**Background**
Hobby flyers of 14 and over want a small camera drone that goes into a jacket pocket or a school bag and sends a live picture to a phone. The buyer is a contract factory for consumer electronics. It has its own toolroom and hand-assembly lines, and it buys motors, cells and cameras as standard items. It needs a folding quadcopter with a nose camera. A dearer version with an obstacle sensor on top will follow and must share the body.

**Goals**
- Hover for 0.22 h (13 minutes) on one charge, at 3.7 V and 22 W.
- Lift at least 1.7 times its own weight at 3.7 V, with rotors that turn no faster than 9,000 rpm.
- Let the user aim the nose camera anywhere from level to straight down before take-off.
- Hold its position indoors, without satellite reception.
- Let the user change the battery without tools, and make it impossible to seat upside down.
- Let the user replace a broken blade with an ordinary cross-head screwdriver.

**Constraints**
- Volume: 100,000 a year.
- Take-off mass: under 250 g, where many countries' rules become stricter.
- Folded size, with the blades on: within 200 x 150 x 60 mm.
- An opened arm takes a horizontal push of 8 N at its motor without damage.
- The battery charges from a 5 V USB supply.
- The later obstacle sensor needs an opening of at least 15 x 7 mm in the top of the body.
- Use is indoors, or outdoors in calm, dry weather.
- Factory cost: about 25 US dollars, battery included.
- Line workers assemble it with hand tools and electric screwdrivers.

# The design

**What hovering asks of the rotors**

I set the flying mass at 182 g, so each rotor carries 0.182 x 9.81 / 4 = 0.45 N. Hover time depends mostly on disc area. A rotor 136 mm across needs an ideal 1.6 W at this thrust, or 6.4 W for all four. Blade drag and electrical losses bring that to the allowed 22 W. A 100 mm rotor would be easier to stow, but its ideal power is 1.36 times as high, and the flight would shrink to about 10 minutes.

The cell follows from the same sum. With 85% of the charge used, 1.6 Ah gives 3.7 x 1.6 x 0.85 / 22 = 0.229 h. A 1.2 Ah cell is about 9 g lighter but still gives only 0.18 h.

I estimate 5,900 rpm in hover and 8,200 rpm at full throttle on 3.7 V. Thrust follows the square of speed, so the lift is (8,200 / 5,900)² = 1.9 times the weight.

**A winding that one cell can drive**

Full throttle at 3.7 V takes about 8.7 mN m a rotor. A 4,000 rpm/V motor of 0.2 ohm needs 2.05 V for speed and 3.6 A x 0.2 = 0.7 V for torque. That leaves nearly 1 V for the cell's sag, the wires and the bridge. A 3,200 rpm/V winding of 0.7 ohm would need 4.6 V, which one cell doesn't have. I choose a bought 1503 outrunner with a 2 mm shaft in two ball bearings. It has no gears. Hover takes 4.5 mN m against 6 rated, and the peak is 10.

**Folding past each other**

The arms are 82 mm long from pivot to rotor and open to 39° from crosswise. This sets the rotors 194 mm apart across and 158 mm along, with 22 mm between the tips fore and aft. Each arm folds through 129° to lie along the body.

The two hinges on each side stand 55 mm apart, which is less than an arm's length. If all arms lay at one height, each folded arm would run into the other hinge. So the front arms sit 17.3 mm higher than the rear ones and pass over them. The rear pods are taller to make up the difference, which brings all rotors within 1.4 mm of one plane. The blades swing freely on their screws and are laid together before folding.

**A hinge that knows when it is open**

Each arm turns on a 5.4 mm post moulded on the bottom shell, with 0.2 mm of play. A spigot on the top shell enters the post, and one 1.7 x 14 screw from below ties the two. A separate metal pin would add four parts and still need both lugs.

A push of 8 N at the motor, in the opening direction, puts 8 x 82 / 8 = 82 N on the stop, which lies 8 mm from the pivot. The arm's heel is 3.5 mm wide where it leaves the ring and 9.5 mm high, so it sees about 7 MPa. The stop block in the shell is the weaker side. It is tied to the post below and held by a tenon in the top shell above. A push the other way simply folds the arm.

All four rotors turn so that their reaction works in the folding direction, with up to 10 mN m each. A stainless leaf, 0.25 mm thick, clicks into a notch in the ring. I estimate its hold at 50 mN m.

**Light arms that do not twist**

Each arm is a channel with 1.1 mm walls, open below so that wires, lamp and motor screws can go in. An open channel twists easily, so its cover is made part of the section. Three screws and four hexagonal press pegs carry the shear. I estimate that this cuts a rear arm's twist to about a quarter.

**Blades and their screws**

The blades are nylon 6, which fills their 0.35 mm edges. At 9,000 rpm a blade of about 1.2 g, with its centre some 31 mm out, pulls with 0.0012 x 0.031 x 942² = 33 N. A steel shoulder screw carries it and leaves 0.2 mm of end play. Letters 4 mm high are sunk 0.2 mm into the tops of blades and arms: A for the clockwise rotors, B for the others. A pip on the clockwise ones alone would be easy to miss and would leave the rest unmarked.

**Aiming the camera by hand**

A tilt motor would let the pilot aim in flight. It needs a gear train, a driver and wiring, and the 25 dollar aim rules it out. The housing turns on two trunnions, each with a rubber ring 5.0 mm across squeezed into a 4.6 mm seat. The housing weighs about 3 g, so its moment is at most 0.15 mN m. I estimate 10 mN m of friction. A fin stops it at level and at 90° down.

A second camera looks down through the belly and tracks the floor. With the inertial sensor and barometer it is meant to hold position indoors.

**Battery, boards and wires**

The pack slides in from behind through a tunnel that also carries both boards and the power plug. A springy latch hooks 1.0 mm deep behind a catch in the belly. A rib under the pack meets the deck if the pack is upside down.

The motor controllers limit each motor to 4.6 A, so the cell gives at most 4 x 4.6 + 0.45 = 19 A. The plug is rated at 20 A and the cell at 25 x 1.6 = 40 A. Five 26 AWG wires run inside each arm, rise beside the pivot and end in one keyed plug on the driver board. The video module lies over belly grooves that are cut through for air.

**Tools for 100,000 a year**

Shells, arms, covers, tunnel, camera housing and battery case are injection-moulded ABS. The button and lamp lenses are polycarbonate, because they pass light. Moulding asks for walls of 1.1 to 1.2 mm, 1° of draft outside and 0.6° on ribs and bosses. The battery's opening needs no slide, as both shells are open there along the mould's draw. Springs are stamped, belly pads die-cut and blade screws cold headed. Motors, cell, cameras, connectors and small screws are bought.

The sensor's opening is moulded into every top shell and closed here by a snapped-in panel.

**Assembled from above, closed from below**

The bottom shell takes the cameras, video module, tunnel and boards in turn. The finished arms drop onto their posts, the leaf springs slide down beside them, and the arms are plugged in. Button and top shell follow, then four hinge screws from below, the blades, and the battery last. Those four screws also open the body for service.

**Check against the brief**

- Hover, 0.22 h: missed at the likely mass, and still to be tested. The sum gives 0.229 h at 182 g and 22 W. At 190 g the power would rise to 22 x (190 / 182)^1.5 = 23.5 W, and the time would fall to 0.21 h. Wires and larger blades add an estimated 10 g, which makes it 22 x (200 / 182)^1.5 = 25.3 W, so the rotors must grow to about 136 x 25.3 / 22 = 156 mm. That leaves 2 mm between the tips fore and aft, so the arms must reach further out; folded size and the motors' torque and losses then have to be worked out again.
- Lift, 1.7 times the weight: 1.93 estimated at 182 g, but only 1.93 x 182 / 200 = 1.76 at the likely mass. It has to be worked out for the larger rotors, then tested.
- Rotor speed, 9,000 rpm: estimated to reach just that on a full cell, to be tested. The controllers limit only current, and need a speed cap too.
- Camera, level to straight down: met, 0 to 90°.
- Position indoors: to be tested.
- Live picture on a phone: sent by 5 GHz WiFi, to be tested.
- Battery without tools, not upside down: met. Pack and rib are 16 + 1.5 = 17.5 mm high, and the tunnel has 16.4 mm.
- Blades with a cross-head driver: met, one screw a blade, refitted with fresh thread lock. A wrong blade still fits, and only the letters warn of it. It pushes down and can tip the aircraft over beside the user, so the controller must also stop all rotors when its inertial sensor feels the aircraft tip at take-off. That stop isn't in the model yet, and is to be tested.
- Mass under 250 g: met at 182 g, and at the likely 200 g. A sum of the pieces comes nearer 190 g before wires, so the first aircraft must be weighed.
- Folded size, 200 x 150 x 60 mm: met as drawn, about 180 x 135 x 51 mm with blades, but open for the larger rotors.
- 8 N at the motor: to be tested. I estimate that the hinge nears the yield of ABS at 10 N, so a hard crash can dent the stop. Longer arms load it more, and the stop block must be sized again for them.
- USB charging: met, but slow, and only with the pack out of the drone. At 0.3 A it takes at least 1.6 / 0.3 = 5.3 h.
- Sensor opening: met, 17 x 8.7 mm.
- Calm, dry use: suited. Nothing is sealed.
- 100,000 a year: the processes above suit it, but mould cavities and assembly time have to be worked out.
- Hand tools and screwdrivers only: met. The lid of the battery case is glued by hand, since a weld would need an ultrasonic machine. The glue adds setting time, and the joint has to be drop-tested.
- Cost: not costed. The hand-aimed camera serves it, but parts, tools and labour must be priced before release.

One more point stays open. The arms' lowest natural frequencies are estimated at 66 to 122 Hz, and hover is at 5,900 / 60 = 98 Hz. Climbs and descents pass through them, so the blades must be balanced. Longer arms lower these frequencies, so their stiffness must be chosen to keep hover clear. The leaf spring's life is also to be tested.

The model below doesn't yet have the larger rotors and their arms. These, the speed cap, the pricing and the test of the controller's stop on tipping hold up its release.

design.py (build123d, millimetres) builds the pieces and their assembly, and ends with product, the parts list, where each made piece names the folder of its shop programs. Its other words: bodies: what moves as one, the first standing still; joins: how the copies of a body hold; joints: a tree, each at 0 in the pose drawn; after: joints that move first; holds_by: the pair that keeps a setting, or hand, or load; stops: copies that meet at the end of a range; cables: drawn only; order: each copy with the way it comes from, and how far; show: about six seconds of the product at work; comes_out: pulls right out; limbs: a latch, tab or flap that bends as part of its piece; yearly: how many are made in a year; spec: the ratings, loads, sizes and flows of such a product; drives: what moves each axis; balances: it walks, flies, swims or balances. Part 1 of 3:

FILE: design.py
import math
from functools import cache

from build123d import *


# ---------------------------------------------------------------- sizes
WALL = 1.2
RIB = 1.1
DRAFT = 1.0  # degrees, outer walls
RIB_DRAFT = 0.6  # degrees, ribs, bosses and cored holes
SHUT_DRAFT = 3  # degrees, edges of the arms' windows, along which the mould shuts

# Body. The nose points to -y, the aircraft's left to +x.
BELLY, FLOOR = 2.0, 3.5
TOP, TOP_Y = 50.7, -5  # highest point of the crown
CROWN_ALONG, CROWN_ACROSS = 450, 200  # its two radii
SEAM = {"front": 35.7, "rear": 18.4}  # where the shells meet
SEAM_STEP = (-13.5, -12)  # y at the top and at the foot of the seam's step
BODY_END, HOOD = 47.15, 38.4  # the battery's opening: y at the belly, z of its upper edge
PLAN = [(0, -71.8), (21, -69.8), (25.3, -37), (25.8, -20), (19, -9), (17.5, 50), (12, 60)]  # left half, at the front seam
PLAN_TOP = [(0, -71.4), (20.6, -69.4), (24.9, -37), (25.3, -20.2), (13, -0.3), (12, 52), (10.6, 56.5)]  # where the bevels run out
PLAN_ROUND = [9, 7, 8, 1.5, 2, 1.5, 1]
BEVEL_Z, BEVEL_FALL, BEVEL_RISE = 45.4, 0.056, 8  # foot of the bevel at y = 0, its fall per mm toward the tail, its height
HULL = {  # left half of the bottom shell's outline at each height
    BELLY: [(0, -39.6), (15.5, -39.3), (15.8, -30), (15.9, -20), (16, -14), (16, 39), (16, 44), (16, 55)],
    10: [(0, -62.4), (17.8, -61.7), (22, -35), (22, -20), (21.5, -14.5), (21.2, 40.5), (17, 45), (16.9, 55)],
    13.5: [(0, -67.8), (18.9, -66.7), (23, -36), (22.9, -20), (21.9, -14.6), (21.4, 40.8), (17.4, 45.2), (17.3, 55)],
    19: [(0, -70.5), (19.9, -69), (23.9, -37), (23.8, -20), (22.3, -14.8), (21.6, 41), (17.9, 45.4), (17.7, 55)],
    25: [(0, -71.4), (20.5, -69.5), (24.6, -37), (24.7, -20), (22.4, -14.8), (21.8, 41.2), (18.1, 45.6), (17.9, 55)],
    SEAM["front"]: [*PLAN[:4], (22.6, -14.8), (22, 41.4), (18.3, 45.8), (18.1, 55)],
}
HULL_ROUND = [9, 7, 8, 1.5, 1.2, 1.5, 1, 1]
WING = [(-74, 14.6), (-52, 17.4), (-31, 19.6), (-10, 21)]  # y, x of the step that runs along each side of the nose
WING_DROP = 0.7
CHEEK, CHEEK_Z = [(-57, 22.1), (-53, 21.2), (-36, 22.2), (-20, 22.2), (-13, 22.6)], (9, 19.5)  # hollow under each front lug: y, x of its foot; z from, to
FLANK = [(15, 48.6, 41.6, 8), (22.1, 41.0, 36.2, 4)]  # raised side panel, foot and face: x, rear y, top z, corner
KEEL = (21.2, 14.8, 37.2)  # flat of the belly between the rear lugs: half width, y from, y to
GROOVES, GROOVE_PITCH, GROOVE_W, GROOVE_DEEP, GROOVE_Y = 8, 2.7, 1.3, 0.9, (-42, 22)
GROOVE_RUN_OUT = 6
LOUVRE_L, LOUVRE_PITCH = 12.5, 14.5  # under the video module the grooves are open
VENT_Y, VENT_L = 25, 4.6
FLOW_Y, FLOW_OVAL, FLOW_HOLE = 33, (13.6, 6.4), 3.0
PAD_AT, PAD_SIZE, PAD_T = (13, -32), (13, 4.6), 2.5
BUTTON_Y, BUTTON_D, BUTTON_TOP, BUTTON_SEAT, BUTTON_TRAVEL = -36.3, 9.5, 49.2, 46.8, 0.25
CAP_D, CAP_T = 7.0, 1.0
BUTTON_FLOAT = 0.35  # under its seat, so that no stack of tolerances holds the switch down
BUTTON_FLANGE, CUP_D, CUP_BORE, CUP_DEEP = 12, 5.7, 3.7, 2.8  # the button's cup sits over the switch's plunger
PANEL_Y, PANEL_SIZE, PANEL_R, PANEL_SEAT = -15.5, (21.6, 12.2), 2.4, 49
PANEL_WINDOW, PANEL_CATCH, PANEL_BARB = (17, 8), 41.6, 0.4  # snap hooks

# Arm hinges
PIVOT_X, PIVOT_Y = 33.3, {"front": -27.5, "rear": 27.5}
ARM_L, ARM_OPEN = 82, 39  # pivot to rotor; angle of the open arm to the x axis
ARM_FOLD = 90 + ARM_OPEN
ARM_HALF, ARM_SIDE, ARM_TOP, ARM_FLAT, ARM_WALL = 6.4, 9.5, 11.7, 3.0, 1.1
ARM_Z = {end: z - ARM_SIDE - 0.1 for end, z in SEAM.items()}  # the arms' undersides
LUG_TIP, LUG_HALF, LUG_FLARE = 6.7, 5.0, 0.31
LUG_ROOT = {"front": -12.5, "rear": -18}
LUG_TOP = {"front": (42.6, -0.2), "rear": (24.8, -0.02)}  # z over the pivot, rise per mm outward
LUG_FOOT = {"front": (22.9, 0.04), "rear": (5.2, 0.11)}
POST_D, POST_BORE, POST_TUBE, POST_SHOULDER = 5.4, 5.6, 7.7, 7.2  # the arm turns on a post of the bottom shell
SPIGOT_D, SPIGOT_L, SPIGOT_PLAY = 3.4, 3.5, 0.1  # the top shell's spigot enters the post and takes the screw
HEEL_R, HEEL_TIP, HEEL_ROOT = 9.2, 1.7, 4.2  # the open stop, between the lugs
FOLD_STOP = 8.6  # how far along the folded arm the lug's wall bears on it
TENON_AT, TENON_D, TENON_L = (-6.5, -5.2), 2.6, 2.2  # the top shell holds the head of the stop block
LEAF_T, LEAF_H, LEAF_HALF, LEAF_R, LEAF_BEND, LEAF_FLANK = 0.25, 8.5, 8, 1.2, 45, 3.4  # detent spring
LEAF_Z, LEAF_SEAT, NOTCH_DEEP, LEAF_PRELOAD = 0.8, 7, 0.3, 0.4  # its ends slide in their slots
LEAF_END_PLAY = (0.15, 0.45)  # it spreads by 0.45 as it is pressed; the close end holds the arm on its open stop
LEAF_MID = LEAF_R + LEAF_T / 2
LEAF_NOSE = 2 * LEAF_MID * (1 - math.cos(math.radians(LEAF_BEND))) + LEAF_FLANK * math.sin(math.radians(LEAF_BEND))
LEAF_BACK = -(ARM_HALF - 0.1 - NOTCH_DEEP - LEAF_PRELOAD) - LEAF_NOSE - LEAF_T  # its back, from the pivot
NOTCH_D, NOTCH_RAMP = 3.2, (0.6, 2)  # the ramp, deep and high, leads the spring into its notch from above
RING_PLAY = 0.3  # round the arm's root, which bears on its post alone
WIRE_R, WIRE_SLOT, WIRE_GAP = 4.55, (118, 192), 1.1  # the wires rise through the ring into the upper lug

# Arms
POD_R, POD_TOP = {"front": 10, "rear": 10.6}, {"front": 10.6, "rear": 26.5}
POD_NECK = {"front": 14, "rear": 7}
POD_SHOULDER, COLLAR_R = 20.8, 9.3
SLANT_FROM, SLANT = 73.5, 32  # underside of the rear pods
WELL_R, WELL_DEEP = 7.8, 2.7  # the motor's base lies sunk in the pod
COVER_T, COVER_SEAT, COVER_ROOT = 1.1, 1.4, 4.8
COVER_SCREWS = [(64, 0), (ARM_L + 1, 6.9), (ARM_L + 1, -6.9)]
LAMP_X, LENS_SIZE, LENS_FLANGE = 46.7, (11, 5.6), (13, 8)
LAMP_BOARD, LAMP_Z = (13, 6, 0.8), 3.8
ARM_RIBS = (17, 29)
COVER_PEGS, PEG_D, PEG_L, PEG_GRIP = [(x, side * 3.7) for x in ARM_RIBS for side in (1, -1)], 1.6, 3, 0.08  # hexagons whose corners crush in round holes; they close the arm's section against twist
MARK_X, COVER_MARK_X, MARK_D, MARK_DEEP = 22, 56, 1.8, 0.2  # round marks on the arms and the rear covers
LETTER_X = (67, 12)  # a letter pairs the arms with their blades: along the arm, along the blade
LETTERS = {  # the outline of each, then what stands inside it
    "A": [[(-1.8, -2), (-1.05, -2), (-0.73, -1.1), (0.73, -1.1), (1.05, -2), (1.8, -2), (0.4, 2), (-0.4, 2)], [(-0.53, -0.5), (0.53, -0.5), (0, 1)]],
    "B": [[(-1.4, -2), (0.8, -2), (1.4, -1.4), (1.4, -0.5), (0.95, 0), (1.2, 0.5), (1.2, 1.4), (0.6, 2), (-1.4, 2)],
          [(-0.7, -1.35), (0.6, -1.35), (0.6, -0.35), (-0.7, -0.35)], [(-0.7, 0.35), (0.5, 0.35), (0.5, 1.35), (-0.7, 1.35)]]}
SLEEVE_D, SLEEVE_BORE, SLEEVE_Z = 3.6, 2.6, 6.3  # the ribs grip the wires by a sleeve
ARM_WIRE_D, BUNDLE_R = 0.85, 0.75  # 26 AWG, the thinnest that a Pico-Lock 2.0 contact crimps; the five lie in a ring in the sleeve

# Motors: 1503 outrunners, 9 slots and 12 poles
BELL_D, BELL_FOOT, BELL_TOP, BELL_PLATE, BELL_WALL = 17, 3.2, 9.6, 1.6, 0.35
BELL_BOSS, BELL_RELIEF = 0.9, 0.4  # bosses for the blade screws, counterbored for the threads' run-out
STATOR_D, STACK, STACK_Z, TUBE_D, SHAFT_D = 15, 3, 4.0, 6, 2
BASE_D, BASE_T, MOTOR_PCD = 14.4, 2.4, 9.6
BEARING_D, BEARING_W, BEARING_Z = 5, 2.3, (0.6, 5.5)
MOTOR_SEAT = {end: top - WELL_DEEP for end, top in POD_TOP.items()}

# Blades
BLADE_PIVOT, ROOT_D, ROOT_H, BLADE_PLAY = 4.9, 6.6, 4.9, 0.1
BLADE = [  # along the span: leading edge y, z; trailing edge y, z; thickness; camber
    (1.5, 2.5, 3.4, -2.5, 2.7, 2.6, 0), (5, 4.3, 4.0, -4.2, 2.1, 2.3, 0.2), (10, 6.5, 5.1, -6.9, 1.0, 1.9, 0.5), (18, 7.4, 5.3, -9.2, -0.1, 1.6, 0.8),
    (28, 7.3, 4.5, -10.1, -0.5, 1.45, 0.8), (40, 6.7, 3.2, -9.3, -0.6, 1.3, 0.7), (52, 5.3, 2.1, -7.2, -0.2, 1.15, 0.5), (59.5, 3.9, 1.6, -4.8, 0.2, 1.0, 0.3),
    (63, 2.9, 1.4, -3.1, 0.4, 0.9, 0.2)]
AEROFOIL = {0: 0, 0.03: 0.42, 0.1: 0.76, 0.2: 0.95, 0.35: 1, 0.6: 0.8, 0.8: 0.46, 1: 0}  # share of the chord: share of the swell over the edges
BLADE_SWING = (-123.5, 123.5)  # back and ahead from straight, until it meets its partner
BLADE_EDGE = 0.35  # nylon runs into so fine an edge
PIN_HEAD, PIN_HEAD_H, PIN_D, PIN_L, PIN_THREAD, PIN_M, PIN_PITCH = 4.0, 1.2, 2.8, 3.9, 1.2, 1.6, 0.35  # blade screw; lengths from the bell's top

# Camera
CAMERA_Y, CAMERA_Z = -64.2, 26  # its tilt axis
CAMERA_FRONT = [(0, 12.9, -8, 8, 2.5), (-5.5, 12.7, -7.7, 7.8, 2.8), (-7.3, 12.3, -5.6, 7.5, 3), (-8, 11.6, -4.4, 6.8, 3)]  # y, half width, z from, z to, corner
CAMERA_BACK = [(0, 12.9, -8, 8, 2.5), (4, 12.8, -7.8, 7.8, 2.5), (6.8, 12.6, -6, 6, 2.5), (8, 12.2, -3.8, 3.8, 2.5)]
EYE = (4.2, 2.2)  # x, z of the lens
CAMERA_SCREW_X, TRUNNION_D, TRUNNION_END = 9.6, 3.8, 16.2
FIN_X, FIN_END, FIN_T, FLEX_X, FLEX_W = (-7.5, -3), 13, 1.8, 2.5, 8  # the stop fin stands beside the flex
NOTCH = [(0, 13.8, -39.5), (18, 13.55, -51.7), (40, 13.25, -52.5)]  # z, half width, y of its back wall
NOTCH_TOP, ORING_X, ORING_BORE, ORING_CORD, ORING_SEAT = 36.7, 14.5, 3, 1, 4.6

PACK_HALF, PACK_Z, PACK_FRONT, PACK_SEAM, PACK_WALL = 14.5, (11.5, 27.5), -35, 22, 1.1
NOSE_LEAD, MOUTH_LEAD = (2.5, 1), (4, 2)  # long, high: the pack's nose, and the rails and deck that it meets
KEY_Y, KEY_H = (PACK_FRONT + 6, PACK_FRONT + 26), 1.5  # runs between the rails, and meets the deck if the pack is upside down
TAIL_FRONT = 47.7
TAIL = {BELLY: (16, 50, 15.4, 50.8), PACK_SEAM: (17.7, 50.2, 12.2, 60.2), HOOD - 0.25: (17.4, 50, 12, 59.9)}  # z: x, y of the side's end; x, y of the rear corner
TONGUE_HALF, TONGUE_Y, TONGUE_T = 7.3, 41.3, 1.75
LATCH_HALF, LATCH_ROOT, LATCH_T, LATCH_SLIT = 4, 49.6, 1.4, 0.6
CATCH_Y, CATCH_Z, CATCH_DEEP, CATCH_PLAY = (27.3, 28.7), 8.2, 1.0, 0.35  # the latch's arm reaches over the flow camera
LATCH_TOP, LATCH_RISER, LATCH_LIFT, LATCH_GAP = CATCH_Z + 0.15 + LATCH_T, 1.2, 3.4, 0.55  # degrees to let go, gap under its stop
CELL, CELL_Y, TAPE_T = (25.5, 56, 12), 6.6, 0.5  # with its protection board folded on
CUSHION, PARTITION_Z = (22, 1.5, 8), 20.9  # a foam pad and a wall at each end of the cell
PLUG_HALF, PLUG_H, PLUG_PITCH, PLUG_L, SOCKET_L = 6, 5, 5, 5, 6.5
PLUG_Y, PLUG_EAR, EAR_T = PACK_FRONT - 0.05 - PLUG_L / 2, 8.7, 1.0  # the plug hangs from the deck by two ears
CHARGER, CHARGER_Y, CHARGER_Z, CHARGE_LAMP = (26, 10, 0.8), 42.4, 19.8, (-0.4, 3.2)

# Inside the body
RAIL_X = 12.3
SHELL_PEGS = [(19, 0, SEAM["rear"], 5), (18.9, 11, SEAM["rear"], 5), (20.4, -50, SEAM["front"], 14)]  # locate the top shell: x, y, z of the seam and of the foot
TUNNEL_HALF, TUNNEL_Y, TUNNEL_FOOT, DECK = 14.8, (-45, 42), 12, 29
TUNNEL_SCREWS = [(side * 17.9, y) for y in (-34, 33) for side in (1, -1)]
BOARD_Z, BOARD_T, BOARD_CORNER, LAMP_CORNER = 32, 1.0, 1.5, 0.5
BOARD_TOP = BOARD_Z + BOARD_T
FLIGHT_BOARD, FLIGHT_Y, FLIGHT_HOLES = (32, 33), -29.5, (26, 26)
DRIVER_BOARD, DRIVER_Y, DRIVER_HOLES = (32, 53), 15, (26, 47)
SWITCH_H, LINK_TOP = 7, BOARD_TOP + 2.9
BRIDGE_Y, ARM_SOCKET_X, ARM_SOCKET, ARM_PITCH = 10.2, 10.8, (7.5, 16, 2), 2  # each arm plugs in over its bridge; the sockets' mouths face inward
ARM_PLUG_OUT = 1.5
ARM_WAYS = {"A": 2.5, "RETURN": 1.5, "B": 0.5, "LAMP": -1.5, "C": -2.5}  # in pitches from the socket's middle; one way stays empty
SUPPLY_PAD = (8.3, -23.5)
FLIGHT_LINK, VIDEO_LINK, AERIAL_PAD = (0, 13), (6.5, -13), (-14.3, -7.5)
LAMP_PADS, CHARGER_LINK = (-3.5, 1.4), (-8.5, 1.6)
WIFI, WIFI_Y, WIFI_Z, WIFI_HOLES = (21, 38, 0.8), 0, 8.6, [(7.5, -16), (-7.5, 16)]
BOSS_D, PILOT, CLEAR, HEAD_ROOM = 3.4, 1.1, 1.6, 3.0  # for 1.4 mm thread-forming screws
LUG_PILOT, LUG_CLEAR, LUG_HEAD_ROOM = 1.35, 1.9, 3.4  # for 1.7 mm ones

CORNERS = {"front left": ("front", 1, 38, (44, 227)), "front right": ("front", -1, 136, (133, 326)),
           "rear left": ("rear", 1, -17, (7, 179)), "rear right": ("rear", -1, 59, (49, 241))}


# ---------------------------------------------------------------- shapes that mouldings are made of
def tan(degrees):
    return math.tan(math.radians(degrees))


def polar(radius, degrees):
    return radius * math.cos(math.radians(degrees)), radius * math.sin(math.radians(degrees))


def whole(half):
    """A symmetric outline, anticlockwise, from its left half."""
    return [*half, *[(-x, y) for x, y in reversed(half) if x]]


def shrunk(points, by):
    """An anticlockwise polygon with each side moved inward."""
    corners, out = [Vector(*p) for p in points], []
    for before, p, after in zip(corners[-1:] + corners, corners, corners[1:] + corners):
        a, b = (Vector(0, 0, 1).cross(v.normalized()) for v in (p - before, after - p))
        q = p + (a + b) * (by / (1 + a.dot(b)))
        out.append((q.X, q.Y))
    return out


def outline(points, rounds=None):
    """A closed wire through corners in space, each blended over its length in rounds."""
    corners = [Vector(*p) for p in points]
    if rounds is None:
        return Wire.make_polygon(corners)
    blends = []
    for before, p, after, length in zip(corners[-1:] + corners, corners, corners[1:] + corners, rounds):
        blends.append([p + (q - p).normalized() * min(length, 0.45 * (q - p).length) if q != p else p for q in (before, p, after)])
    edges = []
    for blend, following in zip(blends, blends[1:] + blends):
        edges += [Edge.make_bezier(*blend), Edge.make_line(blend[2], following[0])]
    return Wire(edges)


def skin(wires):
    return Solid.make_loft(wires, ruled=True)


def prism(points, root, tip, draft=RIB_DRAFT):
    """A drafted prism that has this outline at its tip and grows toward its root."""
    return skin([outline([(*p, z) for p in shrunk(points, -abs(z - tip) * tan(draft))]) for z in (root, tip)])


def rib(x0, x1, y0, y1, root, tip, draft=RIB_DRAFT):
    (x0, x1), (y0, y1) = sorted((x0, x1)), sorted((y0, y1))
    return prism([(x0, y0), (x1, y0), (x1, y1), (x0, y1)], root, tip, draft)


def peg(x, y, d, root, tip, draft=RIB_DRAFT):
    """A drafted boss or cored hole, d across at its tip."""
    return Solid.make_cone(d / 2 + abs(tip - root) * tan(draft), d / 2, abs(tip - root), Plane((x, y, root), z_dir=(0, 0, tip - root)))


def pin(x, y, d, root, tip):
    """A small hole or peg that grips, and so has no draft."""
    return Solid.make_cylinder(d / 2, abs(tip - root), Plane((x, y, root), z_dir=(0, 0, tip - root)))


def pilot(x, y, mouth, end):
    """A drafted hole for a small screw, which has its size at half its depth."""
    return peg(x, y, PILOT - abs(end - mouth) * tan(RIB_DRAFT), mouth, end)


def spigot(x, y, d, root, tip, lead=0.4):
    """A drafted post with a lead-in."""
    shoulder = tip - math.copysign(lead, tip - root)
    return peg(x, y, d, root, shoulder) + peg(x, y, d - 2 * lead, shoulder, tip, 45)


def across(profile, half):
    """A (y, z) profile drawn out across the aircraft."""
    return Solid.extrude(Face(outline([(-half, y, z) for y, z in profile])), (2 * half, 0, 0))


def both(*shapes):
    """Features of the left side, and their twins on the right."""
    return [twin for shape in shapes for twin in (shape, shape.mirror(Plane.YZ))]


def at_hinge(end, shape):
    """From a hinge's own frame (x outward, y the way the arm folds) to the body's left side."""
    return (shape if end == "front" else shape.mirror(Plane.XZ)).translate((PIVOT_X, PIVOT_Y[end], 0))


def at_open_arm(end, shape):
    """From the open arm's frame (x toward the rotor) to the body's left side."""
    return at_hinge(end, shape.rotate(Axis.Z, -ARM_OPEN))


# ---------------------------------------------------------------- the body's skin; inset gives the same shape so far inside
def crown_z(x, y):
    return TOP - (y - TOP_Y) ** 2 / (2 * CROWN_ALONG) - x**2 / (2 * CROWN_ACROSS)


@cache
def crown(inset=0):
    """All that lies under the doubly curved top."""
    with BuildPart() as dome:
        with BuildSketch(Plane.XZ.offset(-TOP_Y)):
            with BuildLine():
                edge = crown_z(35, TOP_Y) - inset
                Bezier((-35, edge), (0, 2 * (TOP - inset) - edge), (35, edge))
                Polyline((35, edge), (35, -5), (-35, -5), (-35, edge))
            make_face()
        revolve(axis=Axis((0, TOP_Y, TOP - CROWN_ALONG), (1, 0, 0)), revolution_arc=24)
    return dome.part.rotate(Axis((0, TOP_Y, TOP - CROWN_ALONG), (1, 0, 0)), -12)


def seam_line():
    """The parting of the shells from the side, nose to tail."""
    return [(-110, SEAM["front"]), (SEAM_STEP[0], SEAM["front"]), (SEAM_STEP[1], SEAM["rear"]), (opening_y(SEAM["rear"]), SEAM["rear"])]


def opening_y(z):
    return BODY_END + (z - BELLY) * tan(RIB_DRAFT)


def under_top_shell(half=70):
    return across([*seam_line(), (opening_y(HOOD), HOOD), (100, HOOD), (100, -30), (-110, -30)], half)


def under_seam(half=70):
    return across([*seam_line(), (opening_y(-30), -30), (-110, -30)], half)


def lug(end, upper, inset=0):
    """Half of a hinge lug, from the seam up or down."""
    root, (height, rise), way = LUG_ROOT[end] - 2 * inset, (LUG_TOP if upper else LUG_FOOT)[end], 1 if upper else -1
    wide = LUG_HALF + (LUG_TIP - root) * LUG_FLARE
    plan = [(root, -wide), (LUG_TIP, -LUG_HALF), (LUG_TIP, LUG_HALF), (root, wide)]
    lean, start = abs(height - SEAM[end]) * tan(DRAFT), SEAM[end] - way * (0.5 + inset)
    wires = [outline([(x, y, start) for x, y in shrunk(plan, inset)], [1.2] * 4)]
    for more, short in ((0, 0.5), (0.5, 0)):  # wall, then the broken edge
        wires.append(outline([(x, y, height + rise * x - way * (inset + short)) for x, y in shrunk(plan, inset + lean + more)], [1.2] * 4))
    return at_hinge(end, skin(wires))


def flank(inset=0):
    """The raised panel on the side of the top shell."""
    wires = []
    for x, rear, top, corner in FLANK:
        points = [(-18, 10), (rear - inset / 2 + 0.5, 10), (rear - inset / 2, top - inset / 2), (-18, top - inset / 2)]
        wires.append(outline([(x - inset - 0.013 * y - (z - SEAM["rear"]) * tan(DRAFT), y, z) for y, z in points], [1, 1, corner, 1]))
    return skin(wires)


def wing(inset=0):
    """What is cut from the crown beside the step on the nose."""
    return Solid.make_loft([outline([(x - inset - 1.3, y, crown_z(x, y) + 0.5 - inset), (x - inset, y, crown_z(x, y) - WING_DROP - inset),
                                     (30, y, crown_z(28, y) - WING_DROP - inset), (30, y, 56), (x - inset - 1.3, y, 56)]) for y, x in WING])


@cache
def top_skin(inset=0):
    rounds = [*PLAN_ROUND, *PLAN_ROUND[:0:-1]]
    bevel = BEVEL_Z - inset / 3
    with BuildPart() as body:
        add(skin([outline([(x, y, 16 - inset) for x, y in shrunk(whole(PLAN), inset - 0.3)], rounds),
                  outline([(x, y, bevel - BEVEL_FALL * y) for x, y in shrunk(whole(PLAN), inset + 0.2)], rounds),
                  outline([(x, y, bevel - BEVEL_FALL * y + BEVEL_RISE) for x, y in shrunk(whole(PLAN_TOP), inset)], rounds)]))
        add(crown(inset), mode=Mode.INTERSECT)
        add(both(wing(inset)), mode=Mode.SUBTRACT)
        add(both(flank(inset)))
        add(both(lug("front", True, inset), lug("rear", True, inset)))
    return body.part


def camera_notch(grown=0):
    return skin([outline([(x, y, z) for x, y in shrunk([(-half, -85), (half, -85), (half, back), (-half, back)], -grown * (1.6 if z < BELLY else 1))]) for z, half, back in NOTCH])


def cheek(inset=0):
    """What is cut from the side of the nose, under a front lug."""
    low, high = CHEEK_Z[0] - inset, CHEEK_Z[1] + 0.4 * inset
    return skin([outline([(x - inset, y, low), (x - inset + 0.3, y, high), (x - inset + 6.3, y, high + 6), (32, y, high + 6), (32, y, low)]) for y, x in CHEEK])


@cache
def bottom_skin(inset=0):
    rounds = [*HULL_ROUND, *HULL_ROUND[:0:-1]]
    lifts, shares = (1.25, 0.75, 0.4, 0.2, 0, 1), (0.5, 0.9, 1, 1, 1, 1)  # keep the wall even on the slopes
    half, front, rear = KEEL
    with BuildPart() as body:
        add(skin([outline([(x, y, z + inset * lift) for x, y in shrunk(whole(plan), inset * share)], rounds) for (z, plan), lift, share in zip(HULL.items(), lifts, shares)]))
        add(both(cheek(inset)), mode=Mode.SUBTRACT)
        add(rib(-half + inset, half - inset, front + inset, rear - inset, 12, BELLY + inset * lifts[0], DRAFT))
        add(both(lug("front", False, inset), lug("rear", False, inset)))
        add(camera_notch(inset), mode=Mode.SUBTRACT)
    return body.part


def arm_swing(end):
    """The room that an arm and its heel sweep between the lugs. Its two sides are the stops, open and folded."""
    half, reach, top, floor = ARM_HALF + 0.02, HEEL_R + 0.4, SEAM[end] + 1, ARM_Z[end] - 0.1
    folded, opened = [], []
    for z in (floor, top):  # the open stop has no draft and the folded one little; beyond them the window's edges lean
        little, out = ((z - floor) * tan(draft) for draft in (RIB_DRAFT, SHUT_DRAFT))
        folded.append(outline([(x, y, z) for x, y in ((-half - little, 0), (13 + out, 0), (13 + out, 13 + out), (-half - 0.1 - out, 13 + out),
                                                      (-half - 0.1 - out, FOLD_STOP + 0.1), (-half - little, FOLD_STOP + little - out))]))
        opened.append(outline([(x, y, z) for x, y in ((-0.02, 6 + out), (-0.02, 0.4 - reach - out), (0.4, -reach - out), (20 + out, -reach - out), (20 + out, 6 + out))]))
    return at_hinge(end, skin(folded) + peg(0, 0, 2 * (ARM_HALF + RING_PLAY), top, floor)) + at_open_arm(end, skin(opened))


def stop_block(end):
    """Takes the thrust of the arm's heel, and is tied under the arm to the post."""
    foot, top, face = LUG_FOOT[end][0] - 2, SEAM[end] + 2, LEAF_BACK + LEAF_T + 0.4
    block = at_hinge(end, prism([(face, -4.6), (face, -11), (-4.5, -11), (-4.5, -5.9), (-3.8, -5), (-5.8, -3), (face + 1.6, -3)], foot, top))
    ties = [rib(-2.2, 0.4, -8, 0, foot, ARM_Z[end]), rib(0, 9, -RIB / 2, RIB / 2, foot, ARM_Z[end])]
    return block + [at_open_arm(end, tie) for tie in ties]


def leaf_slot(end):
    """Takes both ends of a detent spring, and is flared at the top."""
    size, lead = (LEAF_BACK, LEAF_BACK + LEAF_T + 0.3, -LEAF_HALF - LEAF_END_PLAY[0], LEAF_HALF + LEAF_END_PLAY[1]), SEAM[end] - 0.6
    return at_hinge(end, rib(*size, SEAM[end] + 1, ARM_Z[end] + LEAF_Z) + rib(*size, SEAM[end] + 0.2, lead, 30))


def trunnion_slot():
    """The camera's bearing in the left wall of its notch, open upward."""
    radius, top = ORING_SEAT / 2, SEAM["front"] + 1
    with BuildPart() as slot:
        with BuildSketch(Plane.YZ.offset(12)):
            with Locations((CAMERA_Y, CAMERA_Z)):
                Circle(radius)
            Polygon((CAMERA_Y - radius, CAMERA_Z), (CAMERA_Y + radius, CAMERA_Z), (CAMERA_Y + radius + 0.6, top), (CAMERA_Y - radius - 0.6, top), align=None)
        extrude(amount=6)
        add(rib(12.9, TRUNNION_END + 0.2, CAMERA_Y - 4, CAMERA_Y + 4, top, CAMERA_Z - 4, 3), mode=Mode.INTERSECT)
    return slot.part


def flex_slot():
    """Passes the camera's flex; its floor is the camera's level stop."""
    return rib(FIN_X[0] - 0.8, FLEX_X + FLEX_W / 2 + 0.8, -54, -48, SEAM["front"] + 1, CAMERA_Z - FIN_T / 2 - 0.05, 3)


def lug_screw_room(end):
    return peg(PIVOT_X, PIVOT_Y[end], LUG_HEAD_ROOM, LUG_FOOT[end][0] - 1, ARM_Z[end] - WALL)


def grooves():
    """The belly's cooling grooves, which run out toward the tail."""
    front, rear = GROOVE_Y
    deep, through = BELLY + GROOVE_DEEP, FLOOR + 1
    profile = [(front, 0), (rear, 0), (rear, BELLY + 0.1), (rear - GROOVE_RUN_OUT, deep)]
    for middle in (WIFI_Y + LOUVRE_PITCH / 2, WIFI_Y - LOUVRE_PITCH / 2):
        profile += [(middle + LOUVRE_L / 2, deep), (middle + LOUVRE_L / 2 - 0.1, through), (middle - LOUVRE_L / 2 + 0.1, through), (middle - LOUVRE_L / 2, deep)]
    with BuildPart() as cut:
        with BuildSketch(Plane.XY.offset(BELLY - 1)):
            with Locations((0, (front + rear) / 2)), GridLocations(GROOVE_PITCH, 0, GROOVES, 1):
                SlotOverall(rear - front, GROOVE_W + 0.1, rotation=90)
        extrude(amount=through - BELLY + 1, taper=2)
        add(across([*profile, (front, deep)], GROOVES * GROOVE_PITCH / 2), mode=Mode.INTERSECT)
    return cut.part


# ---------------------------------------------------------------- body
@cache
def make_bottom_shell():
    mouth, track = TUNNEL_Y[1] + MOUTH_LEAD[0], PACK_Z[0] - 0.1
    rail = rib(RAIL_X - WALL / 2, RAIL_X + WALL / 2, PACK_FRONT, mouth, 0, track) - across([(TUNNEL_Y[1], track), (mouth + MOUTH_LEAD[0], track - 2 * MOUTH_LEAD[1]), (mouth + MOUTH_LEAD[0], track)], 20)
    with BuildPart() as room:  # the hollow, less all that stands in it
        add(bottom_skin(WALL))
        add([rib(-11.2, 11.2, -45, GROOVE_Y[1] + 0.6, 0, FLOOR + 0.5),  # backs the grooves
             *both(rib(10, PAD_AT[0] + 3, PAD_AT[1] - 8, PAD_AT[1] + 8, 0, FLOOR + 0.5)),  # and the pads' seats
             *both(rail),
             rib(-3, 3, *CATCH_Y, 0, CATCH_Z),  # the latch's catch
             *both(rib(3.95, 3.95 + WALL, FLOW_Y - 3, FLOW_Y + 3, 0, FLOOR + 2.5)),  # locate the flow camera
             *both(rib(13, ORING_X + 0.8, PLAN[0][1], CAMERA_Y + 4.1, 5, 40))], mode=Mode.SUBTRACT)  # camera bearings, joined to the nose
        add([*[peg(x, WIFI_Y + y, BOSS_D, 0, WIFI_Z) for x, y in WIFI_HOLES], *[peg(x, y, BOSS_D, 0, TUNNEL_FOOT) for x, y in TUNNEL_SCREWS]], mode=Mode.SUBTRACT)
        add([rib(x, math.copysign(21.5, x), y - WALL / 2, y + WALL / 2, 0, TUNNEL_FOOT - 1) for x, y in TUNNEL_SCREWS], mode=Mode.SUBTRACT)
        add(both(*[at_hinge(end, rib(LEAF_BACK - WALL, -ARM_HALF + 0.5, side * LEAF_SEAT, side * 11, LUG_FOOT[end][0] - 2, SEAM[end] + 2))
                   for end in SEAM for side in (1, -1)]), mode=Mode.SUBTRACT)  # seats of the detent springs
        add(both(*[stop_block(end) for end in SEAM]), mode=Mode.SUBTRACT)
    with BuildPart() as shell:
        add(bottom_skin())
        add(under_seam(), mode=Mode.INTERSECT)
        add(room.part, mode=Mode.SUBTRACT)
        add(both(*[rib(x - 0.1, x + 3, y - 0.7, y + 0.7, foot, z) & bottom_skin(WALL / 2) for x, y, z, foot in SHELL_PEGS],
                 *[rib(x, x + 1.7, y - WALL / 2, y + WALL / 2, z - 1, z + 2) for x, y, z, _ in SHELL_PEGS]))
        add(both(*[arm_swing(end) for end in SEAM]), mode=Mode.SUBTRACT)
        for end in SEAM:  # hinge posts
            x, y, socket = PIVOT_X, PIVOT_Y[end], SEAM[end] - SPIGOT_L - 0.3
            add(both(peg(x, y, POST_SHOULDER, LUG_FOOT[end][0] + 0.8, ARM_Z[end] - 0.1) + spigot(x, y, POST_D, ARM_Z[end] - 1, SEAM[end], 0.3)))
            add(both(at_hinge(end, spigot(*TENON_AT, TENON_D, SEAM[end] - 1, SEAM[end] + TENON_L))))
            add(both(lug_screw_room(end) + peg(x, y, LUG_CLEAR, SEAM[end], ARM_Z[end] - 2) + peg(x, y, SPIGOT_D + SPIGOT_PLAY, SEAM[end] + 1, socket)), mode=Mode.SUBTRACT)
        add([*both(*[leaf_slot(end) for end in SEAM], trunnion_slot()), flex_slot(), grooves()], mode=Mode.SUBTRACT)
        add([*[pilot(x, WIFI_Y + y, WIFI_Z, WIFI_Z - 4.7) for x, y in WIFI_HOLES], *[pilot(x, y, TUNNEL_FOOT, TUNNEL_FOOT - 4.3) for x, y in TUNNEL_SCREWS]], mode=Mode.SUBTRACT)
        with BuildSketch(Plane.XY.offset(BELLY)):  # vents, the flow camera's eye, the gap for the battery's tongue
            with Locations((0, VENT_Y)), GridLocations(3 * GROOVE_PITCH, 0, 2, 1):
                Rectangle(GROOVE_W, VENT_L)
            with Locations((0, FLOW_Y)):
                Circle(FLOW_HOLE / 2)
            with Locations((0, TONGUE_Y - 0.4 + 6)):
                RectangleRounded(2 * TONGUE_HALF + 0.6, 12, 1.5)
        extrude(amount=3, mode=Mode.SUBTRACT)
        with BuildSketch(Plane.XY.offset(BELLY)):  # oval round the eye
            with Locations((0, FLOW_Y)):
                SlotOverall(*FLOW_OVAL)
        extrude(amount=FLOOR - BELLY - WALL, taper=5, mode=Mode.SUBTRACT)
        with BuildSketch(Plane.XY.offset(BELLY)):  # seats of the pads
            with Locations(PAD_AT, (-PAD_AT[0], PAD_AT[1])):
                SlotOverall(PAD_SIZE[0] + 0.3, PAD_SIZE[1] + 0.3, rotation=90)
        extrude(amount=PAD_T - BELLY, taper=5, mode=Mode.SUBTRACT)
    return shell.part


def camera_brow():
    """The upper edge of the camera's opening."""
    with BuildPart() as brow:
        with BuildSketch(Plane.XZ.offset(66)):
            with Locations((0, NOTCH_TOP - 3)):
                RectangleRounded(2 * NOTCH[-1][1] + 0.4, 6, 2)
        extrude(amount=8)
    return brow.part


def button_hole():
    radius = BUTTON_D / 2 + 0.2
    with BuildPart() as hole:
        with BuildSketch(Plane.YZ):
            Polygon((0, BUTTON_SEAT - 1), (radius, BUTTON_SEAT - 1), (radius + 0.05, BUTTON_TOP - 0.3), (radius + 2, BUTTON_TOP + 2.5), (0, BUTTON_TOP + 2.5), align=None)
        revolve(axis=Axis.Z)
    return hole.part.translate((0, BUTTON_Y, 0))


def button_lead():
    """Finds the button as the shell comes down."""
    return peg(0, BUTTON_Y, BUTTON_D + 0.4, BUTTON_SEAT - 0.1, BUTTON_SEAT + 0.8, 35)


def panel_recess():
    with BuildPart() as recess:
        with BuildSketch(Plane.XY.offset(PANEL_SEAT)):
            with Locations((0, PANEL_Y)):
                RectangleRounded(PANEL_SIZE[0] + 0.5, PANEL_SIZE[1] + 0.5, PANEL_R + 0.25)
        extrude(amount=3, taper=-2)
    return recess.part


def panel_window():
    window_x, window_y = PANEL_WINDOW[0] / 2, PANEL_WINDOW[1] / 2
    return rib(-window_x, window_x, PANEL_Y - window_y, PANEL_Y + window_y, 52, PANEL_CATCH - 0.1, 3)


@cache
def make_top_shell():
    window_x = PANEL_WINDOW[0] / 2
    with BuildPart() as room:
        add(top_skin(WALL))
        add(peg(0, BUTTON_Y, BUTTON_D + 0.4 + 2 * WALL, 55, BUTTON_SEAT), mode=Mode.SUBTRACT)  # guides the button
        add(rib(-12.2, 12.2, PANEL_Y - 7.5, PANEL_Y + 7.5, 55, PANEL_SEAT - WALL), mode=Mode.SUBTRACT)  # tray of the panel
        add(both(rib(window_x - 0.5, window_x + WALL + 0.4, PANEL_Y - 3, PANEL_Y + 3, 55, PANEL_CATCH)), mode=Mode.SUBTRACT)  # its catches
        add(rib(*FIN_X, -73, CAMERA_Y - FIN_T / 2 - 0.1, 55, NOTCH_TOP + 0.4) - rib(FIN_X[0] + 1.4, FIN_X[1] - 1.4, -74, CAMERA_Y - 2.6, 30, 56), mode=Mode.SUBTRACT)  # the camera's stop, looking down
        for end in SEAM:
            for side in (1, -1):  # keep the detent spring down
                add(both(at_hinge(end, rib(LEAF_BACK - 0.2, LEAF_BACK + 1, side * LEAF_SEAT, side * 11, LUG_TOP[end][0] + 1.2, SEAM[end] - 1))), mode=Mode.SUBTRACT)
            add(both(at_open_arm(end, rib(0, 9, -RIB / 2, RIB / 2, LUG_TOP[end][0] + 1.2, SEAM[end] + 0.3))), mode=Mode.SUBTRACT)  # braces the hinge's boss
            (x, y), roof = TENON_AT, LUG_TOP[end][0] + 2.5
            keyhole = peg(x, y, TENON_D + SPIGOT_PLAY, SEAM[end] - 2, roof) + rib(x - 1, x + 1, -12, y, SEAM[end] - 2, roof)  # cored out to the wall
            mortise = peg(x, y, TENON_D + 2.1, roof, SEAM[end] - 1) + rib(x - 2, x + 2, -11, y, roof, SEAM[end] - 1) - keyhole
            add(both(at_hinge(end, mortise)), mode=Mode.SUBTRACT)
    with BuildPart() as shell:
        add(top_skin())
        add([under_top_shell(), camera_brow()], mode=Mode.SUBTRACT)
        add(room.part, mode=Mode.SUBTRACT)
        for end in SEAM:
            x, y, tip = PIVOT_X, PIVOT_Y[end], SEAM[end] - SPIGOT_L
            add(both((peg(x, y, POST_D - 0.4, LUG_TOP[end][0] + 2, SEAM[end]) & lug(end, True, WALL / 2)) + spigot(x, y, SPIGOT_D, SEAM[end] + 1, tip)))
            add(both(pin(x, y, LUG_PILOT, tip - 1, LUG_TOP[end][0] - 1.6)), mode=Mode.SUBTRACT)
        tongue = rib(ORING_X - 0.7, ORING_X + 0.7, CAMERA_Y - 2.1, CAMERA_Y + 2.1, 50, CAMERA_Z + ORING_SEAT / 2) & crown(WALL - 0.2)  # closes the camera's bearing
        add(both(tongue))
        add([panel_recess(), panel_window()], mode=Mode.SUBTRACT)
        add(button_hole() + button_lead(), mode=Mode.SUBTRACT)
    return shell.part


@cache
def make_top_panel():
    """Blanks the opening of the obstacle sensor that dearer versions carry."""
    face = PANEL_WINDOW[0] / 2 - 0.1
    with BuildPart() as panel:
        with BuildSketch(Plane.XY.offset(PANEL_SEAT)):
            with Locations((0, PANEL_Y)):
                RectangleRounded(*PANEL_SIZE, PANEL_R)
        extrude(amount=3, taper=2)
        add(crown(), mode=Mode.INTERSECT)
        add(both(rib(face - RIB, face - 0.05, PANEL_Y - 2, PANEL_Y + 2, PANEL_SEAT + 0.2, PANEL_CATCH - 1.5)))
        with BuildSketch(Plane.XZ.offset(-PANEL_Y)):  # barbs
            Polygon((face - 0.3, PANEL_CATCH - 1.4), (face + 0.1 + PANEL_BARB, PANEL_CATCH - 0.45), (face + 0.1 + PANEL_BARB, PANEL_CATCH - 0.15), (face - 0.3, PANEL_CATCH - 0.15), align=None)
            mirror(about=Plane.YZ)
        extrude(amount=1.8, both=True)
    return panel.part


@cache
def make_power_button():
    """Translucent: the lamp on the board lights the ring round its cap."""
    radius, foot, flange = BUTTON_D / 2, BOARD_TOP + SWITCH_H, BUTTON_SEAT - BUTTON_FLOAT
    cup, bore, ledge = CUP_D / 2, CUP_BORE / 2, CAP_D / 2 - 0.6
    with BuildPart() as button:
        with BuildSketch(Plane.XZ):
            Polygon((0, foot), (bore - 0.03, foot), (bore, foot - CUP_DEEP + 0.3), (bore + 0.3, foot - CUP_DEEP), (cup, foot - CUP_DEEP), (cup + 0.1, flange - RIB), (BUTTON_FLANGE / 2, flange - RIB),
                    (BUTTON_FLANGE / 2 - 0.05, flange), (radius, flange), (radius - 0.05, BUTTON_TOP - 0.2), (radius - 0.25, BUTTON_TOP), (CAP_D / 2 + 0.1, BUTTON_TOP),
                    (CAP_D / 2 + 0.05, BUTTON_TOP - CAP_T), (ledge, BUTTON_TOP - CAP_T), (ledge - 0.05, flange), (cup - RIB + 0.05, flange), (cup - RIB - 0.05, foot + WALL), (0, foot + WALL), align=None)
        revolve(axis=Axis.Z)
    return button.part


@cache
def make_button_cap():
    with BuildPart() as cap:
        with BuildSketch():
            Circle(CAP_D / 2)
        extrude(amount=CAP_T, taper=2)
        fillet(cap.edges().sort_by(Axis.Z)[-1], 0.25)
    return cap.part


@cache
def make_belly_pad():
    with BuildPart() as pad:
        with BuildSketch():
            SlotOverall(*PAD_SIZE, rotation=90)
        extrude(amount=PAD_T)
    return pad.part


def tunnel_block(inset=0, past=0):
    half = TUNNEL_HALF + WALL - inset
    lean = (DECK - TUNNEL_FOOT) * tan(3)
    return skin([outline([(x, y, z) for x, y in whole([(half + out, TUNNEL_Y[0] - end - past), (half + out, TUNNEL_Y[1] + end + past)])])
                 for z, out, end in ((TUNNEL_FOOT, 0.18, lean), (DECK - inset, 0, inset * tan(3)))])


def board_screws():
    return [(sx * w / 2, y + sy * l / 2) for y, (w, l) in ((FLIGHT_Y, FLIGHT_HOLES), (DRIVER_Y, DRIVER_HOLES)) for sx in (1, -1) for sy in (1, -1)]


def plug_screws():
    return [(side * PLUG_EAR, PLUG_Y) for side in (1, -1)]


def tunnel_lip(low, high):
    """The deck's flared end, between two heights."""
    start, (long, rise) = TUNNEL_Y[1], MOUTH_LEAD
    return across([(start - 1, low), (start, low), (start + long, low + rise), (start + long - 0.1, high + rise), (start, high), (start - 1, high)], PACK_HALF)


@cache
def make_battery_tunnel():
    """Guides the battery, holds its plug and carries the two boards."""
    back = PLUG_Y - PLUG_L / 2 - 0.2
    with BuildPart() as tunnel:
        add(tunnel_block())
        add(tunnel_block(WALL, 2), mode=Mode.SUBTRACT)
        add(tunnel_lip(DECK - WALL, DECK))
        add(rib(-TUNNEL_HALF - 0.4, TUNNEL_HALF + 0.4, back - RIB, back, DECK - 0.5, PACK_SEAM - PLUG_H / 2))  # backs the plug
        add([peg(x, y, BOSS_D, DECK - 0.5, DECK - 4.5) + rib(x - RIB / 2, x + RIB / 2, back - 0.5, y, DECK - 0.5, DECK - 4.5) for x, y in plug_screws()])
        with BuildSketch(Plane.XY.offset(TUNNEL_FOOT)):  # ears
            for x, y in TUNNEL_SCREWS:
                with Locations((x, y)):
                    Circle(1.9)
                with Locations((x - math.copysign(1.2, x), y)):
                    Rectangle(2.4, 3.8)
        extrude(amount=WALL, taper=DRAFT)
        add([peg(x, y, BOSS_D, DECK - 0.5, BOARD_Z) for x, y in board_screws()])
        add([*[pilot(x, y, BOARD_Z, DECK - WALL) for x, y in board_screws()], *[pilot(x, y, DECK, DECK - 4.5) for x, y in plug_screws()]], mode=Mode.SUBTRACT)
        add([peg(x, y, CLEAR, TUNNEL_FOOT + 2, TUNNEL_FOOT - 1) for x, y in TUNNEL_SCREWS], mode=Mode.SUBTRACT)
        with BuildSketch(Plane.XY.offset(DECK)):  # window for the plug and its blades, air holes
            with Locations((0, PLUG_Y)):
                Rectangle(2 * PLUG_HALF + 0.2, PLUG_L + 0.2)
            with Locations((0, PLUG_Y + PLUG_L)):
                RectangleRounded(PLUG_PITCH + 2, PLUG_L + 1.2, 0.5)
            with Locations((0, 12)), GridLocations(13, 14, 2, 4):
                Circle(3.8)
        extrude(amount=-WALL, mode=Mode.SUBTRACT)
    return tunnel.part


# ---------------------------------------------------------------- arms: the pivot at the origin, the rotor toward +x, the underside at z = 0
def arm_plan(end, inset, z):
    inset += z * tan(DRAFT)
    half, pod, neck = ARM_HALF - inset, POD_R[end] - inset, POD_NECK[end] + inset
    turn = math.degrees(math.acos((half + neck) / (pod + neck)))
    start = ARM_L - polar(pod + neck, turn)[1]
    middle, meet = ((start + polar(neck, a)[1], half + neck - polar(neck, a)[0]) for a in (turn / 2, turn))
    left = lambda p: (p[0], p[1], z)
    right = lambda p: (p[0], -p[1], z)
    return Wire([Edge.make_three_point_arc(left((0, half)), (-half, 0, z), right((0, half))), Edge.make_line(right((0, half)), right((start, half))),
                 Edge.make_three_point_arc(right((start, half)), right(middle), right(meet)), Edge.make_three_point_arc(right(meet), (ARM_L + pod, 0, z), left(meet)),
                 Edge.make_three_point_arc(left(meet), left(middle), left((start, half))), Edge.make_line(left((start, half)), left((0, half)))])


def underside_z(end, x):
    return max(0, x - SLANT_FROM) * tan(SLANT) if end == "rear" else 0


def under_arm(end, lift=0):
    """All that lies under the arm's underside, or under a face so far inside it."""
    with BuildPart() as below:
        with BuildSketch(Plane.XZ) as side:
            if end == "front":
                Polygon((-40, -30), (130, -30), (130, lift), (-40, lift), align=None)
            else:
                knee = SLANT_FROM - lift * tan(SLANT / 2)
                Polygon((-40, -30), (130, -30), (130, lift + 22 * tan(SLANT)), (knee + 22, lift + 22 * tan(SLANT)), (knee, lift), (-40, lift), align=None)
                fillet(side.vertices().sort_by_distance((knee, lift, 0))[0], 5 - lift)
        extrude(amount=40, both=True)
    return below.part


@cache
def arm_skin(end, inset=0):
    side, half = ARM_SIDE - inset, ARM_HALF - inset - (ARM_SIDE - inset) * tan(DRAFT)
    pod = POD_R[end] - inset - side * tan(DRAFT)
    with BuildPart() as ridge:  # the bevelled back, cut away round the upper lug
        with BuildSketch(Plane.YZ):
            Polygon((-half, side), (half, side), (ARM_FLAT - inset / 3, ARM_TOP - inset), (-ARM_FLAT + inset / 3, ARM_TOP - inset), align=None)
        extrude(amount=ARM_L - 3)
        add(peg(0, 0, 17.2 + 2 * inset, ARM_TOP + 1, side - 1, 8), mode=Mode.SUBTRACT)
        add(prism([(-2, -8), (5 + inset, -8), (10 + inset, 8), (-2, 8)], ARM_TOP + 1, side - 1, 8), mode=Mode.SUBTRACT)
        if end == "front":
            add(peg(ARM_L, 0, BELL_D + 0.8 + 2 * inset, ARM_TOP + 1, side - 1, 3), mode=Mode.SUBTRACT)
    with BuildPart() as arm:
        add(skin([arm_plan(end, inset, -1 - inset), arm_plan(end, inset, side)]))
        add(ridge.part)
        if end == "rear" or not inset:
            with BuildSketch(Plane.XZ):  # the pod
                if end == "front":
                    rim = [(pod - 0.5, POD_TOP[end])]
                else:
                    rim = [(pod - 0.2, POD_SHOULDER - inset / 2), (COLLAR_R - inset, POD_SHOULDER + 0.7 - inset / 2), (COLLAR_R - inset - 0.1, POD_TOP[end] - 0.4), (COLLAR_R - inset - 0.4, POD_TOP[end])]
                Polygon(*[(ARM_L + r, z) for r, z in [(0, side), (pod, side), *rim, (0, POD_TOP[end])]], align=None)
            revolve(axis=Axis((ARM_L, 0, 0), (0, 0, 1)))
        well = 2 * (WELL_R + inset) if end == "front" or not inset else 30
        add(peg(ARM_L, 0, well, POD_TOP[end] + 2, MOTOR_SEAT[end] - inset, DRAFT), mode=Mode.SUBTRACT)
    return arm.part


def cover_seat(end, x):
    """Height of the face on which a cover screw's head bears."""
    return round(underside_z(end, x + HEAD_ROOM / 2) + COVER_SEAT, 1)


def motor_screws():
    return [polar(MOTOR_PCD / 2, angle) for angle in (0, 120, 240)]


def pivot_bore():
    return peg(0, 0, POST_BORE, -1, ARM_SIDE) + peg(0, 0, POST_BORE, -1, 0.4, 45)


def heel():
    """Meets the bottom shell's stop block with a face that has no draft."""
    root, lean = 1 - ARM_HALF, ARM_SIDE * tan(DRAFT)
    return skin([outline([(0, root, z), (0, less - HEEL_R, z), (HEEL_TIP - less, less - HEEL_R, z), (HEEL_ROOT - less, root, z)]) for z, less in ((0, 0), (ARM_SIDE, lean))])

def detent_notches():
    """For the arm open and folded, and the ramp over the first."""
    places = [polar(ARM_HALF - NOTCH_DEEP + NOTCH_D / 2, 180 + ARM_OPEN - fold) for fold in (0, ARM_FOLD)]
    ramp = peg(*places[0], NOTCH_D, ARM_SIDE + 0.1, ARM_SIDE - NOTCH_RAMP[1], math.degrees(math.atan2(*NOTCH_RAMP)))
    return [*[peg(x, y, NOTCH_D, ARM_SIDE + 0.1, -0.1, DRAFT) for x, y in places], ramp]


def round_mark(x, foot):
    return ring(MARK_D, MARK_D / 2, foot, foot + MARK_DEEP).translate((x, 0, 0))


@cache
def arm(end):
    """The arm that folds anticlockwise."""
    seat = MOTOR_SEAT[end]
    with BuildPart() as room:
        add(arm_skin(end, ARM_WALL))
        add(peg(0, 0, POST_TUBE, 12, -3), mode=Mode.SUBTRACT)
        add(rib(-0.3, HEEL_ROOT - 1.6, -7, -2.7, 12, -1), mode=Mode.SUBTRACT)  # carries the heel's load to the bush
        add(rib(-7, -3.2, -1.5, 1.5, 12, -1).rotate(Axis.Z, ARM_OPEN), mode=Mode.SUBTRACT)  # backs the first notch
        add(rib(-1.5, 1.5, 5.05, 7, 12, -1), mode=Mode.SUBTRACT)  # and the second
        add([peg(x, y, PEG_D + 2, 13, COVER_T) + rib(x - 1.2, x + 1.2, y, 1.8 * y, 13, COVER_T) for x, y in COVER_PEGS], mode=Mode.SUBTRACT)
        for x, y in COVER_SCREWS:
            add(peg(x, y, BOSS_D - 0.2, 30, cover_seat(end, x) + RIB), mode=Mode.SUBTRACT)
            if y:
                add(rib(x - 1.2, x + 1.2, y, 1.6 * y, 30, cover_seat(end, x) + RIB + 0.3), mode=Mode.SUBTRACT)
        for x in (*ARM_RIBS, LAMP_X - 5, LAMP_X + 5):  # ribs, notched for the wires; they back the cover and carry the lamp board
            foot = COVER_T if x in ARM_RIBS else COVER_T + RIB + 0.2
            way = SLEEVE_D / 2 - 0.1 if x in ARM_RIBS else 2.1
            add(rib(x - ARM_WALL / 2, x + ARM_WALL / 2, -7, 7, 13, foot) - rib(x - 2, x + 2, -3.15, 3.15, 0, LAMP_Z + LAMP_BOARD[2]) - rib(x - 2, x + 2, -way, way, 0, SLEEVE_Z + SLEEVE_D / 2), mode=Mode.SUBTRACT)
    with BuildPart() as link:
        add(arm_skin(end))
        add(under_arm(end), mode=Mode.SUBTRACT)
        add(heel())
        add(room.part, mode=Mode.SUBTRACT)
        add(pivot_bore(), mode=Mode.SUBTRACT)
        add([pilot(x, y, cover_seat(end, x), cover_seat(end, x) + 5.5) for x, y in COVER_SCREWS], mode=Mode.SUBTRACT)
        add([pin(x, y, PEG_D, 0, COVER_T + PEG_L) + peg(x, y, PEG_D - 0.3, COVER_T + PEG_L, COVER_T + 2 * PEG_L, 2) for x, y in COVER_PEGS], mode=Mode.SUBTRACT)
        add(round_mark(MARK_X, ARM_TOP - MARK_DEEP), mode=Mode.SUBTRACT)
        add(detent_notches(), mode=Mode.SUBTRACT)
        with BuildSketch(Plane.XY.offset(ARM_SIDE)):  # way of the wires into the upper lug
            SlotArc(Edge.make_circle(WIRE_R, start_angle=WIRE_SLOT[0], end_angle=WIRE_SLOT[1]), WIRE_GAP)
        extrude(amount=-ARM_WALL - 0.1, mode=Mode.SUBTRACT)
        with BuildSketch(Plane.XY.offset(seat)):  # motor seat: screws, shaft end, wires
            with Locations((ARM_L, 0)):
                Circle(2.4)
                with Locations(*motor_screws()):
                    Circle(0.9)
                with Locations((-5.8, 0)):
                    RectangleRounded(3.4, 3.4, 0.8)
        extrude(amount=-ARM_WALL - 0.1, mode=Mode.SUBTRACT)
    return link.part


def other_hand(part):
    with BuildPart() as twin:
        add(mirror(part, about=Plane.XZ, mode=Mode.PRIVATE))
    return twin.part


def lettered(part, letter, x, foot):
    """Sinks a letter evenly into the upper face: A for a clockwise rotor, B for an anticlockwise one."""
    body, *islands = LETTERS[letter]
    with BuildPart() as sunk:
        with BuildSketch(Plane.XY.offset(foot)):
            with Locations((x, 0)):
                Polygon(*body, align=None)
                for island in islands:
                    Polygon(*island, align=None, mode=Mode.SUBTRACT)
        extrude(amount=8)
        add(part.translate((0, 0, -MARK_DEEP)), mode=Mode.SUBTRACT)
    with BuildPart() as marked:
        add(part)
        add(sunk.part, mode=Mode.SUBTRACT)
    return marked.part


def make_front_arm_left():
    return lettered(arm("front"), "A", LETTER_X[0], ARM_TOP - ARM_WALL / 2)


def make_front_arm_right():
    return lettered(other_hand(arm("front")), "B", LETTER_X[0], ARM_TOP - ARM_WALL / 2)


def make_rear_arm_left():
    return lettered(other_hand(arm("rear")), "B", LETTER_X[0], ARM_TOP - ARM_WALL / 2)


def make_rear_arm_right():
    return lettered(arm("rear"), "A", LETTER_X[0], ARM_TOP - ARM_WALL / 2)


def cover_screw_rooms(end):
    return [peg(x, y, HEAD_ROOM - 0.1, -1, cover_seat(end, x)) for x, y in COVER_SCREWS]


def crush_peg(lead=0.3):
    """Grips by its six corners, which spares the boss and lets the cover come off again."""
    hexagon = [polar((PEG_D + PEG_GRIP) / 2, angle) for angle in range(0, 360, 60)]
    return prism(hexagon, -COVER_T / 2, PEG_L - lead, 0) + prism(shrunk(hexagon, lead), PEG_L - lead, PEG_L, 45)


@cache
def arm_cover(end):
    with BuildPart() as cover:
        add(under_arm(end, COVER_T))
        add([peg(x, y, HEAD_ROOM + 1.7, underside_z(end, x - 3), cover_seat(end, x) + RIB) for x, y in COVER_SCREWS])
        add(arm_skin(end, ARM_WALL + 0.1), mode=Mode.INTERSECT)
        add(under_arm(end), mode=Mode.SUBTRACT)
        for x, y in COVER_PEGS:
            add(crush_peg().translate((x, y, COVER_T)))
        if end == "rear":
            add(round_mark(COVER_MARK_X, 0), mode=Mode.SUBTRACT)
        add([*cover_screw_rooms(end), *[peg(x, y, CLEAR, 15, 0) for x, y in COVER_SCREWS]], mode=Mode.SUBTRACT)
        with BuildSketch():
            with Locations((COVER_ROOT - ARM_HALF, 0)):
                Rectangle(2 * ARM_HALF, 2 * ARM_HALF)
            with Locations((LAMP_X, 0)):
                RectangleRounded(LENS_SIZE[0] + 0.2, LENS_SIZE[1] + 0.2, 0.9)
        extrude(amount=COVER_T, mode=Mode.SUBTRACT)
    return cover.part


def make_front_arm_cover():
    return arm_cover("front")


def make_rear_arm_cover():
    return arm_cover("rear")


@cache
def make_lamp_lens():
    with BuildPart() as lens:
        with BuildSketch(Plane.XY.offset(COVER_T)):
            RectangleRounded(*LENS_SIZE, 0.8)
        extrude(amount=-COVER_T, taper=2)
        with BuildSketch(Plane.XY.offset(COVER_T)):  # flange
            RectangleRounded(*LENS_FLANGE, 0.8)
        extrude(amount=RIB, taper=2)
        with BuildSketch(Plane.XY.offset(COVER_T + RIB)):
            RectangleRounded(LENS_SIZE[0] - 2.2, LENS_SIZE[1] - 2.2, 0.5)
        extrude(amount=-RIB, taper=5, mode=Mode.SUBTRACT)
    return lens.part


@cache
def make_detent_spring():
    """A strip along y with a nose toward +x."""
    sine, cosine = polar(1, LEAF_BEND)[::-1]
    reach = 2 * LEAF_MID * sine + LEAF_FLANK * cosine
    foot, tip = reach - LEAF_MID * tan(LEAF_BEND / 2), LEAF_T / 2 + (reach - LEAF_MID * tan(LEAF_BEND / 2)) * tan(LEAF_BEND)
    with BuildPart() as leaf:
        with BuildSketch():
            with BuildLine():
                FilletPolyline((LEAF_T / 2, -LEAF_HALF), (LEAF_T / 2, -foot), (tip, 0), (LEAF_T / 2, foot), (LEAF_T / 2, LEAF_HALF), radius=LEAF_MID)
            trace(line_width=LEAF_T)
        extrude(amount=LEAF_H, dir=(0, 0, 1))
    return leaf.part


# ---------------------------------------------------------------- blades: the pivot at the origin, the bell's top at z = 0
def blade_line(row, side):
    """Points across a section from leading to trailing edge, on its upper face (1), its middle (0) or its lower face (-1)."""
    x, lead_y, lead_z, trail_y, trail_z, thick, camber = row
    points = []
    for share, full in AEROFOIL.items():
        z = lead_z + (trail_z - lead_z) * share + 4 * camber * share * (1 - share)
        points.append(Vector(x, lead_y + (trail_y - lead_y) * share, z + side * (BLADE_EDGE + (thick - BLADE_EDGE) * full) / 2))
    return points


def blade_curve(points):
    return Edge.make_spline(points, parameters=[math.sqrt(share) for share in AEROFOIL])


def blade_section(row):
    upper, lower = blade_line(row, 1), blade_line(row, -1)
    return Wire([blade_curve(upper), Edge.make_line(upper[-1], lower[-1]), blade_curve(lower), Edge.make_line(lower[0], upper[0])])


@cache
def plain_blade():
    """Turns anticlockwise, seen from above."""
    with BuildPart() as blade:
        add(Solid.make_loft([blade_section(row) for row in BLADE]))
        with BuildSketch(Plane.XZ):
            radius = ROOT_D / 2
            Polygon((0, BLADE_PLAY), (radius - 0.35, BLADE_PLAY), (radius - 0.05, BLADE_PLAY + 0.3), (radius, 3), (radius - 0.05, ROOT_H - 0.1), (radius - 0.15, BLADE_PLAY + ROOT_H), (0, BLADE_PLAY + ROOT_H), align=None)
        revolve(axis=Axis.Z)
        add([peg(0, 0, PIN_D + 0.2, -1, ROOT_H), peg(0, 0, PIN_HEAD + 0.2, ROOT_H + 1, PIN_L - BLADE_PLAY)], mode=Mode.SUBTRACT)
    return blade.part


@cache
def make_blade_b():
    return lettered(plain_blade(), "B", LETTER_X[1], 0)
